We build wooden cabinets and desks for offices and schools, and need a lock that their users can work without instructions.
The product is a keyed quarter-turn cam lock for hinged doors, used in dry rooms.

1. Volume is 300,000 locks a year, each with two keys. Aim for a works cost of 1.50 euros a set.
2. Our doors are 16 to 20 mm thick and already bored: one 19 mm hole, with pilot holes in the door's back for two 3 mm countersunk wood screws. These are 32 mm apart, centred on the hole, parallel to the frame's edge.
3. The frame's edge is 15 mm from the hole's centre, and its catching face lies 7 mm behind the door's back. Locked, the cam must overlap the frame by at least 5 mm; unlocked, it must clear it.
4. Nothing may reach more than 12 mm behind the door's back, or stand more than 8 mm proud of the thinnest door.
5. Boring chips the front of the hole up to 2 mm outwards. This must not show.
6. A pull of 100 N on the locked door must leave no lasting bend.
7. The key goes in either way up and comes out at both ends of the turn, but not between. Both ends need a hard stop and a click that can be felt. Normal turning takes under 0.1 N m.
8. A hard turn of 1.5 N m against a stop must do no damage. The same torque in the empty keyway must not open the lock.
9. We need at least 200 different keys.
10. When a key is lost, a caretaker with a tool for that lock must be able to change its code from the front, with the lock still on the door.
11. Weight is at most 70 g with one key, and life 20,000 openings.
12. The maker is a furniture-hardware factory. Its lathes are fully booked, and assembly is by hand, without matching parts to each other.

# The design

**What the door and the pull decide**

The lock enters from behind, so a barrel passes through the hole and a flange takes the two wood screws. The barrel is 17.5 mm across at the nose and, with casting draft, 18.0 at the flange. Its root fillet reaches 18.95, just inside the 19 mm hole.

The barrel is 22 mm long. On a 20 mm door that leaves 2 mm in front for a cover ring. On a 16 mm door the core's domed face stands 7.1 mm proud, within the 8 allowed.

A pull on the locked door pushes the cam rearwards, at worst at its tip. The force passes through cam, screw and driver to the housing's rear wall, then through the flange to the wood screws.

**Reaching behind a 7 mm frame**

The cam's catching face must lie more than 7 mm behind the door. A flat cam there puts its screw head at least 13.4 mm behind the door, over the limit of 12. So the cam seats 4.5 mm behind the door and is cranked back 3.2 mm. Its catching face is then at 7.7 mm and the screw head ends at 10.9.

The cam is 2.5 mm mild steel and reaches 21 mm, a 6 mm overlap. At the tip, 100 N gives 2.1 N m. If the section through the square hole carries all of it, an 18 mm hub leaves 10.85 mm of metal: 2,100 / (10.85 × 2.5² / 6) ≈ 186 MPa, against a yield of 235. A hub as narrow as the 15 mm arm would see about 257 MPa and bend.

**Five wafers and a key cut on both edges**

Pin tumblers are the first alternative. A 12 mm core in a 19 mm hole leaves 3.5 mm a side for driver pin, spring, cap and wall, and each chamber needs drilling. Flat wafers that slide across the core need only shallow grooves in the housing, so I choose those.

Each wafer is 1.2 mm brass, and its spring pushes it out 1.1 mm into a groove. The right key draws all five within the core. Neighbours are sprung from opposite sides: 2 mm spring pockets side by side at the 2.5 mm pitch would leave only 0.5 mm of zinc. With both edges of the key cut alike, it enters either way up. In mid-turn the plain bore holds the wafers in and traps the key; a second pair of grooves at 90° frees it.

Three depths on five wafers give 3⁵ = 243 keys; four wafers would give 81. Four depths on four wafers would give 256, but the code has only 1.4 mm of travel. A wafer pushed in that far already reaches radius 7.25 in a groove about 7.4 deep. Three depths make steps of 0.7 mm, and a wafer that is one step wrong stands at least 0.5 mm beyond the bore at its middle. Four depths would cut that to 0.28 mm, which play in key, wafer and core could use up.

**Changing the code from the front**

If the core carried the cam directly, it could only be freed from inside the cabinet. So the shaft is split. The core ends in two dogs that turn a separate driver, and the driver stays in the housing with the cam.

A sixth plate, the retainer, springs into half a ring groove in the bore. It is the same piece as a depth-1 wafer. A lug on the core stands in the same groove, whose only exit it faces near 41° of turn. Pushing the retainer back with a wire therefore does not free the core at either end. The caretaker's tool is a key of the same code with a longer blade. The ordinary key's pointed tip passes through the retainer's window 0.18 mm short of its ledge.

**Where a hard turn goes**

The key is 2 mm half-hard brass. At the deepest cut only 3.5 mm of height remains, and 1.5 N m there would give over 450 MPa in shear. So the key has an 8.6 mm neck that enters the core's mouth, and the keyway widens behind its middle to let the neck take the torque: 1,500 / (0.28 × 8.6 × 2²) ≈ 156 MPa.

At the stops, a steel washer on the driver's square has two ears that meet two lugs on the housing. Each ear carries 1,500 / (2 × 7.05) ≈ 106 N.

**The click**

A finger cast in zinc would be a poor spring for 20,000 openings. A bought 2.5 mm steel ball on a coil spring sits in the driver instead and drops into a 45° notch at each end. With about 4 N on the ball, 5.1 mm off the axis, leaving a notch starts at some 20 N mm before friction.

**Castings used as cast**

Turned brass bodies lose three times: there is no lathe time, they cost more, and they weigh more. Housing, core and driver hold about 6 cm³, so brass would add some 11 g and pass 70 g. All three are die-cast zinc.

- **Housing:** its bore is not machined. Bore and core both taper 0.5° a side, with 0.15 mm of play across. If each is 0.05 mm out the wrong way, 0.05 remains, so any core fits any housing. The ring groove opens through the barrel's underside, where one slide forms it and the door covers it.
- **Core:** the die halves form the wafer slots and spring pockets. Two slides form the keyway and meet in the middle slot.
- **Driver:** one slide forms the ball's pocket. Only the screw hole is drilled and tapped.
- **Wafers, stop washer and cam:** pierced and blanked. The cam's square is pierced after cranking, so it stays true.
- **Key:** code and blank are punched in one die, then grooves and tip bevels are milled in one clamping.
- **Cover ring:** drawn from 0.4 mm steel. Its flared skirt wedges in the hole, and its rim covers 2.25 mm beyond the edge.

Ball, M4 × 8 screw and M4 washer are bought. The springs are coiled from stainless wire.

**Order of assembly**

1. Drop springs and wafers into the core by code, then the retainer. Stake each pocket's edge into a lip over the wafer's tab.
2. Put detent spring and ball into the driver, and set it on the core's dogs.
3. With the long key in, push the housing over both at 41°, turn to locked and draw the key.
4. Add stop washer, cam, washer and screw.
5. Pack cover ring and keys loose; they go on at the door.

**Check against the brief**

- **Cost, 1.50 euros:** not costed; parts, both keys and hand assembly have still to be added up. As-cast bores, a retainer shared with a wafer and loose-packed rings serve it.
- **Hole and screws:** met at nominal sizes; 18.95 mm at most in 19, with 3.5 mm countersunk holes 32 mm apart. Only the root fillet's thin edge comes that close, and a slightly off-centre pilot hole just presses it into the wood; the barrel itself has 0.5 mm a side.
- **Frame:** met at nominal sizes, narrowly. The catching face is 7.7 mm back, but only about 7.1 at the tip if the driver shifts and tilts in its play. The 0.1 mm then left is not shown to cover the crank's own tolerance, so the crank must be deepened, for which there is room. Overlap is 6 mm. Unlocked, the hub reaches 9 mm towards an edge at 15.
- **Room:** met; 10.9 mm behind the door and 7.1 in front.
- **Chipped edge:** met, 2.25 mm covered.
- **Pull of 100 N:** the cam holds by calculation; the whole path is to be tested. The flange is only 18 mm wide in the direction of tilt, so each wood screw may see 100 × 30 / 9 / 2 ≈ 170 N.
- **Key use:** met for entry either way up, release at both ends, and stops. Turning torque and the feel of the click are to be tested.
- **Hard turn, 1.5 N m:** to be tested. The neck holds by calculation, but it bears on a mouth only about 1.2 mm deep.
- **Forced empty keyway:** to be tested. Five wafers take about 50 N each if they share evenly.
- **Keys:** met; 242, as the code without any cut is left out: its key would come out in mid-turn.
- **Code change from the front:** the layout allows it, by swapping the core; the long key is still to be drawn and tested.
- **Weight:** met, 63 g.
- **Life:** to be tested.
- **No lathes, no matching:** met.

Weak spots remain. A key with one wrong cut puts all the torque on one wafer: 1.5 N m forced that way is about 250 N on a corner that catches only about 0.5 mm deep, and may crush it: 250 / (0.5 × 1.2) ≈ 417 MPa. A stronger wafer and groove edge must be worked out before release. The retainer's only outward stop is its staked lip, so punch depth must be gauged. Nothing is sealed, which suits dry rooms only.

design.py (build123d, millimetres) builds the pieces and their assembly, and ends with product, the parts list, where each made piece names the folder of its shop programs. Its other words: bodies: what moves as one, the first standing still; joints: a tree, each at 0 in the pose drawn; after: joints that move first; holds_by: the pair that keeps a setting, or hand, or load; stops: copies that meet at the end of a range; followers: pushed along until they touch; springs: their two ends; order: each copy with the way it comes from, and how far; show: about six seconds of the product at work; stands: false if it is held, hung or bolted down; mounted: what a wall, door or bench holds; set: formed after fitting; comes_out: pulls right out; yearly: how many are made in a year; spec: the ratings, loads, sizes and flows of such a product; turn: leaves its place by turning; lead: screwed in along its way; aside: pushed off its place meanwhile; tolerances: datums, sizes and fits that matter, by piece.

FILE: design.py
"""Flange-mounted quarter-turn cam lock with a removable five-wafer core.

The lock's own frame: z is the depth behind the barrel's nose, y points up along the key slot.
It is drawn locked, and opens anticlockwise as seen from the front.
"""
from math import cos, radians, sin, sqrt, tan

from build123d import *


SWING, RELEASE = 90, 41  # the core comes out only in mid-turn, where none but the right key takes it
DRAFT, PIN_DRAFT, FIT_DRAFT, LEAD_IN = 0.6, 1.2, 0.5, 0.3
SLOPE = tan(radians(DRAFT))
UP = (Align.CENTER, Align.CENTER, Align.MIN)

# Housing
BARREL_D, BARREL_L, NOSE_R, ROOT_R = 17.5, 22, 0.7, 0.5  # for a 19 mm hole in a door of 16 to 20
FLANGE_L, FLANGE_W, FLANGE_T, FLANGE_R = 42, 18, 3, 0.4
FIXING_D, FIXING_PITCH = 3.5, 32  # for 3 mm countersunk wood screws
COUNTERBORE_D, SEAT_Z = 15.1, 1.2
BACK_Z = BARREL_L + FLANGE_T
FIXING_SINK_D = 7.5  # countersinks in the flange's back
BORE_D, BORE_PLAY, FLOOR_Z, NECK_HOLE_D = 12.1, 0.15, 23.3, 9.9  # bore, used as cast, and rear wall
RAMP_H, RAMP_L = 0.6, 1  # the bore's mouth presses the detent ball in at assembly
GROOVE_W, GROOVE_R, GROOVE_END_Z = 6, 7.5, 14  # four locking grooves
RING_D, RING_Z, RING_W, RING_ANGLE = 14.8, 15.1, 2.2, 240  # half a ring groove, cored through the barrel's underside
PASSAGE_W = 3.8  # the one way out of that groove for the core's bayonet lug
NOTCH_R, NOTCH_W, NOTCH_FLANK = 6.95, 4, 45  # two detent notches
COLLAR_D, COLLAR_Z, RECESS_D, RECESS_Z = 17.8, 26.2, 16, 24.7  # room for the stop washer
LUG_R, LUG_ANGLE, LUG_CORNER_R = 6.4, 45, 0.2  # two stop lugs

# Rosette
ROSETTE_D, ROSETTE_T, ROSETTE_RISE, ROSETTE_RIM, ROSETTE_BEND_R, ROSETTE_BEND = 23.5, 0.4, 1.3, 0.5, 0.8, 100
DOOR_FACE_Z = 2.2  # a thinner door sets the rosette further back on the barrel
DOOR_HOLE_D, SKIRT_L, SKIRT_FLARE = 19, 3, 0.25  # the skirt's tip enters the door's hole and its flare wedges there

# Core
HEAD_D, HEAD_R, FACE_Z, CROWN = 14.8, 0.4, -1.1, 0.6
MOUTH_W, MOUTH_H, MOUTH_R, KEYWAY_H, KEY_STOP_Z = 2.3, 8.8, 0.2, 6.6, 0.3
DISH_R, DISH_DEPTH = 3, 2
CORE_D, CORE_END_Z = BORE_D - BORE_PLAY, 17.7  # body, tapered like the bore
WAIST_W, WAIST_H = 2.2, 6.45  # the keyway widens again behind the middle wafer, so the key's neck takes the torque
WARD_W, WARD_X, WARD_Y = 0.6, 0.65, 0.85  # wards
BAYONET_X, BAYONET_W, BAYONET_R, BAYONET_Z = 4.1, 1.6, 7.1, 16.3  # lug beside the retainer
DOG_D, DOG_GAP, DOG_T, DOG_L = 10.5, 5.3, 4, 2  # driving dogs
SLOT_W, SLOT_T, POCKET_D, POCKET_X, POCKET_Y = 5.2, 1.4, 2, 3.6, -2.3  # wafer slots and spring pockets
STAKE_X, STAKE_W, STAKE_L, LIP_T = 3.5, 1.4, 1.7, 0.45  # staking: the punch's print and the lip that it spreads

# Wafers, retainer and their springs
CODE, CUT_STEP, DEPTHS = (2, 2, 1, 3, 1), 0.7, (1, 2, 3)
FIRST_WAFER_Z, WAFER_PITCH, RETAINER_Z = 3, 2.5, 15.9
WAFER_L, WAFER_W, WAFER_T, WAFER_R, LOCKING_R, THROW = 11.7, 5, 1.2, 0.2, 0.3, 1.1
SPRING_D, SPRING_WIRE = 1.8, 0.15
WINDOW_W, WINDOW_H, TAB_X, TAB_Y, TAB_H = 2.6, 6.5, POCKET_X + SPRING_D / 2, 1, 1.5  # the tab spans its spring
SPRING_L = TAB_Y + THROW - POCKET_Y
LIP_Y = TAB_Y + TAB_H + THROW
WAFER_Z = [FIRST_WAFER_Z + i * WAFER_PITCH for i in range(len(CODE))]
WAIST_Z = WAFER_Z[len(CODE) // 2]
STATIONS = [Location((0, 0, z), (0, 0, 180 * i)) for i, z in enumerate([*WAFER_Z, RETAINER_Z])]  # sprung up and down in turn

# Driver and detent
DRIVER_Z, SOCKET_DEPTH, SOCKET_PLAY = CORE_END_Z + 0.2, 2.1, 0.3
NECK_D, SQUARE, SQUARE_R = 9.6, 7, 1.2
THREAD_D, THREAD_END_Z, TAP_DRILL_D = 4, 20.6, 3.3
SQUARE_HOLE = SQUARE + 0.15
BALL_D, BALL_Z, BALL_POCKET_D, BALL_POCKET_Y = 2.5, 20.1, 2.6, -3  # the pocket crosses the axis ahead of the cam screw's tip
BALL_Y = NOTCH_R - (BALL_D / 2 + SLOPE * (BALL_Z - GROOVE_END_Z)) / cos(radians(NOTCH_FLANK))
DETENT_D, DETENT_WIRE, CLICK = 2.4, 0.45, 0.5
BALL_SEAT = (sqrt((BALL_D + DETENT_WIRE) ** 2 - (DETENT_D - DETENT_WIRE) ** 2) - DETENT_WIRE) / 2  # the ball nests in the end coil
DETENT_L = BALL_Y - BALL_SEAT - BALL_POCKET_Y

# Stop washer
STOP_D, STOP_T, EAR_R, EAR_CORNER_R = 12.2, 1.5, 7.7, 0.3
EAR_ANGLE = 180 - SWING - LUG_ANGLE

# Cam
CAM_W, CAM_T, CAM_REACH, CRANK, CAM_EDGE_R = 15, 2.5, 21, 3.2, 0.4  # the edge is rolled by blanking and polishing
CAM_Z, CAM_HUB_D, CRANK_Y, CRANK_ANGLE, CRANK_R = 26.5, 18, 4.8, 50, 2  # hub and foot of the crank
CRANK_FLAT = (CRANK - (2 * CRANK_R + CAM_T) * (1 - cos(radians(CRANK_ANGLE)))) / sin(radians(CRANK_ANGLE))
SHOULDER_Z, STUB_Z = CAM_Z - STOP_T, CAM_Z + CAM_T - 0.3  # the square ends short, so the screw clamps the cam
WASHER_D, WASHER_HOLE_D, WASHER_T = 9, 4.3, 0.8  # ISO 7089 M4
SCREW_L, SCREW_HEAD_D, SCREW_HEAD_H, SCREW_HEAD_R, CROSS = 8, 8, 3.1, 1.8, (4.4, 1)  # ISO 7045 M4

# Key
KEY_T, BLADE_L, BLADE_H, TIP_H, TIP_ANGLE = 2, 17.2, 6.3, 0.05, 40
BEVEL_L, BEVEL_ANGLE = 0.55, 35
KEY_NECK_H, KEY_NECK_R, BOW_W, BOW_R, BOW_X, EYE_D, EYE_X = 8.6, 1.5, 20, 7, -13, 4.5, -17.5
KEY_GROOVE_W, KEY_GROOVE_DEPTH, KEY_GROOVE_X, KEY_GROOVE_R, WARD_PLAY = 1, 0.5, 7.5, 5, 0.1
KEY_WEB_Y = WARD_Y - WARD_W / 2 - WARD_PLAY  # both edges are cut, so the wards guide the blade by the web between its grooves
KEY_GROOVE_Y = KEY_WEB_Y + KEY_GROOVE_W / 2
CUT_FLAT, CUT_FLANK, CUT_H = 1.5, 45, 1.5
CUT_Y = {depth: BLADE_H / 2 - (depth - 1) * CUT_STEP for depth in DEPTHS}  # depth 1 is the uncut edge
KEY_CUTS = [(z - KEY_STOP_Z, CUT_Y[depth]) for z, depth in zip(WAFER_Z, CODE) if depth > 1]
KEY_TRAVEL = 29


def wedges(middle, angle):
    """Two opposite sectors that reach past the collar."""
    x, y = COLLAR_D * cos(radians(angle / 2)), COLLAR_D * sin(radians(angle / 2))
    with BuildSketch() as pair, PolarLocations(0, 2, middle):
        Polygon((0, 0), (x, -y), (x, y), align=None)
    return pair.sketch


def tapered(d, z):
    """The radius at depth z of the bore, or of what runs in it, from its diameter at the seat."""
    return d / 2 - (z - SEAT_Z) * tan(radians(FIT_DRAFT))


def ring_groove(reach=BARREL_D):
    """The room in which retainer and bayonet lug swing: a slot from outside to the barrel's axis."""
    with BuildPart() as room:
        with BuildSketch(Plane.YZ.rotated((0, 0, RING_ANGLE))), Locations((0, RING_Z + RING_W / 2)):
            Rectangle(RING_D, RING_W)
        extrude(amount=reach, taper=-DRAFT)
    return room.part


def make_housing():
    root, mouth, floor = BARREL_D / 2 + BARREL_L * SLOPE, COUNTERBORE_D / 2, tapered(BORE_D, FLOOR_Z)
    with BuildPart() as housing:
        # Barrel, its root fillet trimmed to the flange's width
        with BuildSketch(Plane.XZ) as side:
            Polygon((0, 0), (BARREL_D / 2, 0), (root, BARREL_L), (root + 1.1 * ROOT_R, BARREL_L),
                    (root + 1.1 * ROOT_R, BACK_Z), (0, BACK_Z), align=None)
            fillet(side.vertices().sort_by_distance((root, BARREL_L))[0], ROOT_R)
            fillet(side.vertices().sort_by_distance((BARREL_D / 2, 0))[0], NOSE_R)
        revolve(axis=Axis.Z)
        with BuildSketch(Plane.XY.offset(BACK_Z)) as outline:
            SlotOverall(FLANGE_L, FLANGE_W)
        extrude(amount=-BACK_Z, taper=DRAFT, mode=Mode.INTERSECT)
        # Flange
        with BuildPart() as flange:
            extrude(outline.sketch, amount=-FLANGE_T, taper=DRAFT)
            fillet(flange.edges().group_by(Axis.Z)[0], FLANGE_R)
        with Locations(Plane.XY.offset(BACK_Z)), GridLocations(FIXING_PITCH, 0, 2, 1):
            CounterSinkHole(FIXING_D / 2, FIXING_SINK_D / 2, counter_sink_angle=90)
        # Collar and stop lugs
        with BuildSketch(Plane.XY.offset(BACK_Z)):
            Circle(COLLAR_D / 2)
        extrude(amount=COLLAR_Z - BACK_Z, taper=PIN_DRAFT)
        with BuildSketch(Plane.XY.offset(RECESS_Z)) as recess:
            Circle(RECESS_D / 2)
            add(wedges(0, LUG_ANGLE), mode=Mode.SUBTRACT)
            Circle(LUG_R)
            fillet(recess.vertices().filter_by(lambda v: abs(v.Y) > 1), LUG_CORNER_R)
        extrude(amount=COLLAR_Z - RECESS_Z, mode=Mode.SUBTRACT)
        # Counterbore, bore and the hole for the driver's neck
        with BuildSketch(Plane.XZ) as hollow:
            Polygon((0, 0), (mouth + LEAD_IN / 2, 0), (mouth, LEAD_IN / 2), (mouth - SLOPE, SEAT_Z), (BORE_D / 2 + RAMP_H, SEAT_Z),
                    (tapered(BORE_D, SEAT_Z + RAMP_L), SEAT_Z + RAMP_L), (floor, FLOOR_Z), (NECK_HOLE_D / 2, FLOOR_Z),
                    (NECK_HOLE_D / 2 - 2 * SLOPE, RECESS_Z), (0, RECESS_Z), align=None)
            fillet(hollow.vertices().sort_by_distance((floor, FLOOR_Z))[0], LEAD_IN)
        revolve(axis=Axis.Z, mode=Mode.SUBTRACT)
        # A pair of locking grooves and a detent notch for each end of the swing
        x, y = NOTCH_W / 2, NOTCH_R - NOTCH_W / 2 * tan(radians(NOTCH_FLANK))
        for turn in (0, -SWING):
            with BuildSketch(Plane.XY.offset(SEAT_Z)):
                Rectangle(GROOVE_W, BARREL_D, rotation=turn)
                Circle(GROOVE_R, mode=Mode.INTERSECT)
            extrude(amount=GROOVE_END_Z - SEAT_Z, taper=DRAFT, mode=Mode.SUBTRACT)
            with BuildSketch(Plane.XY.offset(GROOVE_END_Z)):
                Polygon((0, NOTCH_R), (-x, y), (x, y), align=None, rotation=turn)
            extrude(amount=FLOOR_Z - GROOVE_END_Z, taper=DRAFT, mode=Mode.SUBTRACT)
        # Ring groove, and the lug's passage to it from the lowest locking groove
        add(ring_groove(), mode=Mode.SUBTRACT)
        with BuildSketch(Plane.XY.offset(GROOVE_END_Z)):
            Rectangle(PASSAGE_W, BARREL_D, align=(Align.CENTER, Align.MAX))
            Circle(BAYONET_R + 0.2, mode=Mode.INTERSECT)
        extrude(amount=BAYONET_Z - GROOVE_END_Z, taper=DRAFT, mode=Mode.SUBTRACT)
    return housing.part


def make_rosette(trimmed_d=ROSETTE_D):
    """The rim bears on the door's face at z = 0."""
    bore = DOOR_HOLE_D / 2 - ROSETTE_T
    with BuildPart() as rosette:
        with BuildSketch(Plane.XZ):
            with BuildLine():
                skirt = Line((bore, SKIRT_L), (bore + SKIRT_FLARE, ROSETTE_BEND_R - ROSETTE_RISE))
                bend = JernArc(skirt @ 1, skirt % 1, ROSETTE_BEND_R, ROSETTE_BEND)
                crown = TangentArc(bend @ 1, (ROSETTE_D / 2, -ROSETTE_RIM), tangent=bend % 1)
                Line(crown @ 1, crown @ 1 + crown % 1 * bore)
                offset(amount=ROSETTE_T, side=Side.LEFT)
            make_face()
            Rectangle(trimmed_d, 2 * SKIRT_L, mode=Mode.INTERSECT)
        revolve(axis=Axis.Z)
    return rosette.part


def front_keyway():
    """The room for the blade, from the key's stop to the middle wafer."""
    with BuildPart() as room:
        with BuildSketch(Plane.XY.offset(KEY_STOP_Z)):
            Rectangle(MOUTH_W, KEYWAY_H)
        extrude(amount=WAIST_Z - KEY_STOP_Z, taper=FIT_DRAFT)
    return room.part


def rear_keyway():
    """The rest of that room, with a ward on each side."""
    with BuildPart() as room:
        with BuildSketch(Plane.XY.offset(WAIST_Z)):
            Rectangle(WAIST_W, WAIST_H)
            with Locations((WARD_X + WARD_W / 2, WARD_Y), (-WARD_X - WARD_W / 2, -WARD_Y)):
                Rectangle(WARD_W, WARD_W, mode=Mode.SUBTRACT)
        extrude(amount=BACK_Z - WAIST_Z, taper=-FIT_DRAFT)
    return room.part


def wafer_room():
    """A slot from the side where its wafer is loaded, with the spring's pocket and a slit for the tab."""
    with BuildPart() as room:
        with BuildSketch(Plane.ZX.offset(POCKET_Y)):
            Rectangle(SLOT_T, SLOT_W)
            Rectangle(SLOT_T, TAB_X + SLOT_W - WAFER_W, align=(Align.CENTER, Align.MIN))
            with Locations((0, POCKET_X)):
                Circle(POCKET_D / 2)
        extrude(amount=HEAD_D / 2 - POCKET_Y, taper=-DRAFT)
    return room.part


def make_core(staked=True):
    rim, tail, lean = (HEAD_D / 2, FACE_Z + CROWN), CORE_END_Z + DOG_L, 0.05  # shoulders lean, for draft
    end = (tapered(CORE_D, CORE_END_Z), CORE_END_Z - lean)
    with BuildPart() as core:
        with BuildSketch(Plane.XZ) as side:
            with BuildLine():
                TangentArc((0, FACE_Z), rim, tangent=(1, 0))
                Polyline(rim, (HEAD_D / 2, SEAT_Z - lean), (CORE_D / 2, SEAT_Z), end,
                         (DOG_D / 2, CORE_END_Z), (DOG_D / 2, tail - lean), (0, tail), (0, FACE_Z))
            make_face()
            fillet(side.vertices().sort_by_distance(rim)[0], HEAD_R)
            for corner in (end, (DOG_D / 2, tail)):
                chamfer(side.vertices().sort_by_distance(corner)[0], LEAD_IN)
        revolve(axis=Axis.Z)
        # The tail is cut away but for the two driving dogs
        with BuildSketch(Plane.XY.offset(CORE_END_Z)):
            Circle(DOG_D)
            Rectangle(CORE_D, DOG_T, mode=Mode.SUBTRACT)
            Rectangle(DOG_GAP, CORE_D)
        extrude(amount=DOG_L, mode=Mode.SUBTRACT)
        # Bayonet lug
        with BuildPart():
            with BuildSketch(Plane.XZ), Locations((BAYONET_X, BAYONET_Z)):
                Rectangle(BAYONET_W, BAYONET_W)
            extrude(amount=BAYONET_R, taper=DRAFT)
            Cylinder(BAYONET_R, tail, align=UP, mode=Mode.INTERSECT)
        # Mouth, dish and keyway
        with BuildSketch(Plane.XY.offset(KEY_STOP_Z)):
            RectangleRounded(MOUTH_W, MOUTH_H, MOUTH_R)
        extrude(amount=FACE_Z - KEY_STOP_Z, taper=-DRAFT, mode=Mode.SUBTRACT)
        with Locations((0, 0, FACE_Z + DISH_DEPTH - DISH_R)):
            Sphere(DISH_R, mode=Mode.SUBTRACT)
        add([front_keyway(), rear_keyway()], mode=Mode.SUBTRACT)
        # Wafer slots and spring pockets
        with BuildPart(mode=Mode.PRIVATE) as slot:
            with BuildSketch(Plane.ZX.offset(POCKET_Y)):
                Rectangle(SLOT_T, SLOT_W)
            extrude(amount=-CORE_D / 2, taper=-DRAFT)
            add(wafer_room())
        with Locations(*STATIONS):
            add(slot.part, mode=Mode.SUBTRACT)
        if staked:
            # A flat punch spreads the front edge of each pocket into a lip, which covers the wafer's tab to the slot's middle
            ahead = (Align.CENTER, Align.MIN, Align.MAX)
            with Locations(*STATIONS), Locations((STAKE_X, LIP_Y, 0)):
                Box(STAKE_W, POCKET_D, STAKE_L, align=ahead, mode=Mode.SUBTRACT)
                Box(STAKE_W, LIP_T, STAKE_L, align=ahead)
    return core.part


def make_wafer(depth):
    """The spring pushes the tab toward +y; the key bears on the window's lower ledge."""
    with BuildPart() as wafer:
        with BuildSketch() as plate:
            Rectangle(WAFER_W, HEAD_D)
            Circle(WAFER_L / 2, mode=Mode.INTERSECT)
            with Locations((0, TAB_Y)):
                Rectangle(TAB_X, TAB_H, align=Align.MIN)
            with Locations((0, WINDOW_H / 2 - CUT_Y[depth])):
                Rectangle(WINDOW_W, WINDOW_H, mode=Mode.SUBTRACT)
            fillet(plate.vertices().sort_by_distance((0, 0))[:-4], WAFER_R)
            # A wafer that only play leaves proud rides in over the groove's edge on these corners; a wrong one catches
            fillet(plate.vertices().sort_by_distance((0, 0))[-4:], LOCKING_R)
        extrude(amount=WAFER_T)
    return wafer.part


def make_spring(d, wire, length):
    with BuildPart() as spring:
        with BuildSketch():
            Circle(d / 2)
            Circle(d / 2 - wire, mode=Mode.SUBTRACT)
        extrude(amount=length)
    return spring.part


def make_driver(tapped=True):
    with BuildPart() as driver:
        with BuildSketch(Plane.XZ) as side:
            rear = tapered(CORE_D, FLOOR_Z)
            Polygon((0, DRIVER_Z), (tapered(CORE_D, DRIVER_Z), DRIVER_Z), (rear, FLOOR_Z), (NECK_D / 2, FLOOR_Z),
                    (NECK_D / 2 - 2 * SLOPE, SHOULDER_Z), (0, SHOULDER_Z), align=None)
            chamfer(side.vertices().sort_by_distance((rear, FLOOR_Z))[0], LEAD_IN)
        revolve(axis=Axis.Z)
        # Square for stop washer and cam
        with BuildSketch(Plane.XY.offset(SHOULDER_Z)):
            RectangleRounded(SQUARE, SQUARE, SQUARE_R)
        extrude(amount=STUB_Z - SHOULDER_Z - LEAD_IN, taper=DRAFT)
        extrude(driver.faces().sort_by(Axis.Z)[-1], LEAD_IN, taper=45)
        add([dog_sockets(), ball_pocket()], mode=Mode.SUBTRACT)
        if tapped:
            with Locations((0, 0, STUB_Z)):
                Hole(TAP_DRILL_D / 2, STUB_Z - DRIVER_Z)
                Hole(THREAD_D / 2, STUB_Z - THREAD_END_Z)
    return driver.part


def dog_sockets():
    with BuildPart() as room:
        with BuildSketch(Plane.XY.offset(DRIVER_Z)):
            Rectangle(HEAD_D, DOG_T + SOCKET_PLAY)
            Rectangle(DOG_GAP - SOCKET_PLAY, HEAD_D, mode=Mode.SUBTRACT)
        extrude(amount=SOCKET_DEPTH, taper=PIN_DRAFT)
    return room.part


def ball_pocket():
    with BuildPart() as room:
        with BuildSketch(Plane.ZX.offset(BALL_POCKET_Y)):
            with Locations((BALL_Z, 0)):
                Circle(BALL_POCKET_D / 2)
        extrude(amount=CORE_D / 2 - BALL_POCKET_Y, taper=-DRAFT)
    return room.part


def make_ball():
    with BuildPart() as ball:
        Sphere(BALL_D / 2)
    return ball.part


def make_stop_washer():
    with BuildPart() as washer:
        with BuildSketch() as plate:
            Circle(EAR_R)
            add(wedges(-(LUG_ANGLE + EAR_ANGLE) / 2, EAR_ANGLE), mode=Mode.INTERSECT)
            Circle(STOP_D / 2)
            fillet(plate.vertices().filter_by(lambda v: abs(v.Y) > 1), EAR_CORNER_R)
            RectangleRounded(SQUARE_HOLE, SQUARE_HOLE, SQUARE_R, mode=Mode.SUBTRACT)
        extrude(amount=STOP_T)
    return washer.part


def cranked_strip():
    """The cam's section, running past its outline on all sides."""
    with BuildPart() as strip:
        with BuildSketch(Plane.YZ):
            with BuildLine():
                hub = Line((-2 * CAM_REACH, 0), (CRANK_Y, 0))
                first = JernArc(hub @ 1, hub % 1, CRANK_R + CAM_T, CRANK_ANGLE)
                slope = PolarLine(first @ 1, CRANK_FLAT, CRANK_ANGLE)
                second = JernArc(slope @ 1, slope % 1, CRANK_R, -CRANK_ANGLE)
                Line(second @ 1, (2 * CAM_REACH, CRANK))
                offset(amount=CAM_T, side=Side.LEFT)
            make_face()
        extrude(amount=2 * CAM_W, both=True)
    return strip.part


def cam_outline(reach=CAM_REACH):
    """The hub is wider than the arm, to make up for its square hole."""
    with BuildSketch() as plate:
        SlotCenterPoint((0, (reach - CAM_W / 2) / 2), (0, 0), CAM_W)
        Circle(CAM_HUB_D / 2)
        fillet(plate.vertices().filter_by(lambda v: 1 < v.Y < CAM_W / 2), CAM_T)
    return plate.sketch


def make_cam():
    with BuildPart() as cam:
        add(cranked_strip())
        extrude(cam_outline(), CRANK + CAM_T, mode=Mode.INTERSECT)
        front = [face for face in cam.faces() if face.normal_at().Z < -0.1]
        fillet(Shell(front).edges().filter_by(lambda edge: abs(edge.center().X) > 1 or edge.geom_type == GeomType.CIRCLE), CAM_EDGE_R)
        with BuildSketch():
            RectangleRounded(SQUARE_HOLE, SQUARE_HOLE, SQUARE_R)
        extrude(amount=CAM_T, mode=Mode.SUBTRACT)
    return cam.part


def make_washer():
    with BuildPart() as washer:
        Cylinder(WASHER_D / 2, WASHER_T, align=UP)
        Hole(WASHER_HOLE_D / 2)
    return washer.part


def make_screw():
    with BuildPart() as screw:
        Cylinder(SCREW_HEAD_D / 2, SCREW_HEAD_H, align=UP)
        fillet(screw.edges().group_by(Axis.Z)[-1], SCREW_HEAD_R)
        with BuildSketch(Plane.XY.offset(SCREW_HEAD_H)):
            for turn in (0, 90):
                Rectangle(*CROSS, rotation=turn)
        extrude(amount=-2, taper=8, mode=Mode.SUBTRACT)
        with Locations((0, 0, -SCREW_L)):
            Cylinder(THREAD_D / 2, SCREW_L, align=UP)
    return screw.part


def key_code():
    """The notches of one edge."""
    with BuildSketch() as notches, Locations(*KEY_CUTS):
        Trapezoid(CUT_FLAT + 2 * CUT_H, CUT_H, CUT_FLANK, rotation=180, align=(Align.CENTER, Align.MAX))
    return notches.sketch

def make_key(cut=True):
    """The blade points along +x from its shoulders; both edges carry the code, so it enters either way up."""
    taper = BLADE_L - (BLADE_H - TIP_H) / 2 / tan(radians(TIP_ANGLE))
    with BuildPart() as key:
        with BuildSketch() as plate:
            with Locations((BOW_X, 0)):
                RectangleRounded(BOW_W, BOW_W, BOW_R)
                Rectangle(-BOW_X, KEY_NECK_H, align=(Align.MIN, Align.CENTER))
            fillet(plate.vertices().sort_by(Axis.X)[-4:-2], KEY_NECK_R)
            fillet(plate.vertices().group_by(Axis.X)[-1], LEAD_IN)
            Polygon((0, -BLADE_H / 2), (taper, -BLADE_H / 2), (BLADE_L, -TIP_H / 2),
                    (BLADE_L, TIP_H / 2), (taper, BLADE_H / 2), (0, BLADE_H / 2), align=None)
            with Locations((EYE_X, 0)):
                Circle(EYE_D / 2, mode=Mode.SUBTRACT)
        extrude(amount=KEY_T / 2, both=True)
        for side in (Plane.XY, Plane.XY.rotated((180, 0, 0))) if cut else ():
            with BuildSketch(side):
                add(key_code())
            extrude(amount=KEY_T, both=True, mode=Mode.SUBTRACT)
            # The groove that runs on a ward, running out with the cutter's radius
            section = Plane(side.origin, side.x_dir, -side.y_dir)
            with BuildSketch(section.offset(KEY_GROOVE_Y)):
                y = KEY_T / 2 - KEY_GROOVE_DEPTH + KEY_GROOVE_R
                SlotCenterPoint((BLADE_L, y), (KEY_GROOVE_X, y), 2 * KEY_GROOVE_R)
            extrude(amount=KEY_GROOVE_W / 2, both=True, mode=Mode.SUBTRACT)
            # The point is bevelled, so that it slides past the edges of the wafer slots
            with BuildSketch(section), Locations((BLADE_L - BEVEL_L, KEY_T / 2)):
                Rectangle(KEY_T, KEY_T, rotation=-BEVEL_ANGLE, align=Align.MIN)
            extrude(amount=BLADE_H, both=True, mode=Mode.SUBTRACT)
    return key.part


AXIS_Z = ROSETTE_D / 2
LOCK = Plane((0, 0, AXIS_Z), x_dir=(-1, 0, 0), z_dir=(0, 1, 0)).location
UPRIGHT = Rot(-90, 0, 0)

if __name__ == "__main__":
    wafers = {depth: make_wafer(depth) for depth in DEPTHS}
    seats = [LOCK * station * Pos(0, THROW, -WAFER_T / 2) for station in STATIONS]
    pockets = [LOCK * station * Pos(POCKET_X, POCKET_Y) * UPRIGHT for station in STATIONS]
    wafer_spring = make_spring(SPRING_D, SPRING_WIRE, SPRING_L)
    assembly = Compound(children=[
        LOCK * make_housing(),  # Housing-1
        LOCK * Pos(0, 0, DOOR_FACE_Z) * make_rosette(),  # Rosette-1
        LOCK * make_core(),  # Core-1
        seats[0] * wafers[CODE[0]],  # Wafer 2-1
        seats[1] * wafers[CODE[1]],  # Wafer 2-2
        seats[2] * wafers[CODE[2]],  # Wafer 1-1
        seats[3] * wafers[CODE[3]],  # Wafer 3-1
        seats[4] * wafers[CODE[4]],  # Wafer 1-2
        seats[5] * wafers[1],  # Retainer-1
        *[pocket * wafer_spring for pocket in pockets],  # Wafer spring
        LOCK * make_driver(),  # Driver-1
        LOCK * Pos(0, BALL_POCKET_Y, BALL_Z) * UPRIGHT * make_spring(DETENT_D, DETENT_WIRE, DETENT_L),  # Detent spring-1
        LOCK * Pos(0, BALL_Y, BALL_Z) * make_ball(),  # Detent ball-1
        LOCK * Pos(0, 0, SHOULDER_Z) * make_stop_washer(),  # Stop washer-1
        LOCK * Pos(0, 0, CAM_Z) * make_cam(),  # Cam-1
        LOCK * Pos(0, 0, CAM_Z + CAM_T) * make_washer(),  # Washer-1
        LOCK * Pos(0, 0, CAM_Z + CAM_T + WASHER_T) * make_screw(),  # Cam screw, thread lock-1
        LOCK * Pos(0, 0, KEY_STOP_Z - KEY_TRAVEL) * Rot(0, -90, 0) * make_key(),  # Key-1
    ])

WAFERS = [f"Wafer {depth}-{CODE[:i + 1].count(depth)}" for i, depth in enumerate(CODE)]
SLIDERS = {**{f"wafer {i + 1}": name for i, name in enumerate(WAFERS)}, "retainer": "Retainer-1"}
SPRINGS = [f"Wafer spring-{i + 1}" for i in range(len(STATIONS))]
OUTWARD = [[0, 0, (-1) ** i] for i in range(len(STATIONS))]
CAM_STACK = ["Stop washer-1", "Cam-1", "Washer-1", "Cam screw, thread lock-1"]
FRONT, REAR = [0, -1, 0], [0, 1, 0]
# The punch's depth sets a lip's reach: at its shallowest the lip ends under 0.2 short of the slot's middle
STAKE_DEPTHS = [{"at": list((station * Pos(STAKE_X, LIP_Y + LIP_T, -STAKE_L / 2)).position), "place": 0.05} for station in STATIONS]


def point(x, y, z, station=Location()):
    """A point of the lock, or of one of its wafer stations, in the product's frame."""
    return list((LOCK * station * Pos(x, y, z)).position)


product = {
    "name": "Cabinet cam lock",
    "yearly": 300000,
    "pieces": {
        "Housing": {"folder": "housing", "material": "zinc", "finish": "polished nickel"},
        "Rosette": {"folder": "rosette", "material": "steel DC01", "finish": "nickel"},
        "Core": {"folder": "core", "material": "zinc", "finish": "satin nickel", "set": True},
        **{f"Wafer {depth}": {"folder": f"wafer_{depth}", "material": "brass C260", "finish": "brass"} for depth in DEPTHS},
        "Retainer": {"folder": "wafer_1", "material": "brass C260", "finish": "brass"},
        "Wafer spring": {"folder": "wafer_spring", "material": "stainless steel 304", "finish": "stainless steel"},
        "Driver": {"folder": "driver", "material": "zinc", "finish": "zinc",
                   "threads": [{"male": False, "d": THREAD_D, "pitch": 0.7, "from": [0, 0, STUB_Z], "to": [0, 0, THREAD_END_Z]}]},
        "Detent spring": {"folder": "detent_spring", "material": "stainless steel 304", "finish": "stainless steel"},
        "Detent ball": {"bought": f"BALL {BALL_D}"},
        "Stop washer": {"folder": "stop_washer", "material": "steel DC01", "finish": "zinc steel"},
        "Cam": {"folder": "cam", "material": "mild steel S235", "finish": "polished nickel"},
        "Washer": {"bought": "ISO7089 M4"},
        "Cam screw, thread lock": {"bought": f"ISO7045 M4x{SCREW_L}"},  # pre-coated with a locking patch, tightened to 1 N m
        "Key": {"folder": "key", "material": "brass C260", "finish": "nickel"},  # half-hard strip; one of the set's two keys
    },
    "bodies": {
        "housing": ["Housing-1", "Rosette-1"],  # only the door joins these two; off the door the rosette is loose
        # The core drives the driver by its dogs, with 1.3 degrees of play each way, and pulls out on a removal key; one body
        "core": ["Core-1", "Driver-1", *CAM_STACK, "Detent spring-1", *SPRINGS],
        "key": ["Key-1"],
        "ball": ["Detent ball-1"],
        **{body: [copy] for body, copy in SLIDERS.items()},
    },
    "joints": [
        {"name": "turn", "type": "hinge", "on": "housing", "moves": "core", "at": point(0, 0, 0), "axis": FRONT, "range": [0, SWING],
         "after": {"key": KEY_TRAVEL}, "holds_by": ["Detent ball-1", "Housing-1"]},
        # The key is guided only once it is in the keyway, and the wafers trap it between the two ends of the turn
        {"name": "key", "type": "slide", "on": "core", "moves": "key", "at": point(0, 0, 0), "axis": REAR, "range": [0, KEY_TRAVEL],
         "comes_out": True},
        {"name": "click", "type": "slide", "on": "core", "moves": "ball", "at": point(0, BALL_Y, BALL_Z), "axis": [0, 0, 1], "range": [-CLICK, 0]},
        # Each range is the stroke that an uncut blade gives; a pick could push on to the opposite groove's floor
        *({"name": body, "type": "slide", "on": "core", "moves": body, "at": point(0, 0, 0, station), "axis": way,
           "range": [CUT_Y[depth] - CUT_Y[1] - THROW, 0]}
          for body, station, way, depth in zip(SLIDERS, STATIONS, OUTWARD, (*CODE, 1))),
    ],
    "stops": [
        *({"joint": "turn", "at": end, "between": ["Stop washer-1", "Housing-1"]} for end in (0, SWING)),
        {"joint": "key", "at": KEY_TRAVEL, "between": ["Key-1", "Core-1"]},
        *({"joint": body, "at": 0, "between": [copy, "Core-1"]} for body, copy in SLIDERS.items()),  # tab against staked lip
    ],
    "followers": [
        {"joint": "click", "between": ["Detent ball-1", "Housing-1"], "toward": 1},
        *({"joint": body, "between": [copy, "Key-1"], "toward": 1} for body, copy in zip(SLIDERS, WAFERS)),
        {"joint": "retainer", "between": ["Retainer-1", "Core-1"], "toward": 1},  # the ordinary key's tip is too short to move it
    ],
    "springs": [
        {"copy": "Detent spring-1", "from": ["core", point(0, BALL_POCKET_Y, BALL_Z)], "to": ["ball", point(0, BALL_POCKET_Y + DETENT_L, BALL_Z)]},
        *({"copy": spring, "from": ["core", point(POCKET_X, POCKET_Y, 0, station)], "to": [body, point(POCKET_X, POCKET_Y + SPRING_L, 0, station)]}
          for spring, body, station in zip(SPRINGS, SLIDERS, STATIONS)),
    ],
    "order": [
        {"put": ["Core-1"]},
        *({"put": [copy], "from": way, "travel": 15} for spring, wafer, way in zip(SPRINGS, SLIDERS.values(), OUTWARD) for copy in (spring, wafer)),
        # The core is staked here, and the bore and the ball's pocket greased; neither is a step of its own
        {"group": "driver", "steps": [
            {"put": ["Driver-1"]},
            {"put": ["Detent spring-1"], "from": [0, 0, 1], "travel": 12},
            {"put": ["Detent ball-1"], "from": [0, 0, 1], "travel": 8}]},
        {"put": ["@driver"], "from": REAR, "travel": 5},
        # The removal key, a tool with the same code on a longer blade, holds wafers and retainer in. The housing goes on in mid-turn,
        # the ball running down between two grooves, and is turned to locked; that turn is a screw move within the end play
        {"put": ["Housing-1"], "path": [[0, 0.1, 0], [0, 30, 0]], "lead": 0.1 * 360 / RELEASE, "at": point(0, 0, 0),
         "aside": {"Detent ball-1": [0, 0, -CLICK], **{copy: [0, 0, -THROW * way[2]] for copy, way in zip(SLIDERS.values(), OUTWARD)}}},
        *({"put": [copy], "from": REAR, "travel": 15} for copy in CAM_STACK),
        {"put": ["Rosette-1"], "from": FRONT, "travel": 10},
        {"put": ["Key-1"], "from": FRONT, "travel": 10},  # rosette and keys are packed loose and go on at the door
    ],
    "show": [
        *({"move": move, "seconds": 1.1} for end in (SWING, 0) for move in ({"key": KEY_TRAVEL}, {"turn": end}, {"key": 0})),
    ],
    "spec": {
        "grams": 63,
        "mates": [["Housing-1", f"holes {FIXING_PITCH}"]],
        "work": [{"drive": "turn", "by": "finger", "out": "turn", "travel": SWING, "newtons": 300}],
        "loads": [{"on": "Cam-1", "newtons": 100, "way": REAR, "at": point(0, 20, CAM_Z + CRANK)}, {"joint": "turn", "newton_metres": 1.5}],
    },
    "tolerances": {
        **{piece: {"features": [{"at": [-tapered(d, z), 0, z], "size": [-0.05, 0.05]}, *stakes]}
           for piece, d, z, stakes in (("Housing", BORE_D, FLOOR_Z - 1, []), ("Core", CORE_D, GROOVE_END_Z + 0.5, STAKE_DEPTHS))},
        **{f"Wafer {depth}": {"features": [{"at": [0, -CUT_Y[depth], WAFER_T / 2], "place": 0.04}]} for depth in DEPTHS},
        "Key": {"features": [{"at": [x, side * y, side * z], "place": 0.04} for side in (1, -1)
                             for x, y, z in [*((*cut, 0) for cut in KEY_CUTS), (KEY_GROOVE_X, -KEY_WEB_Y, (KEY_T - KEY_GROOVE_DEPTH) / 2)]]},
    },
    "stands": False,
    "mounted": ["Housing-1", "Rosette-1"],  # the door holds the flange by two wood screws, and the rosette by its skirt
}
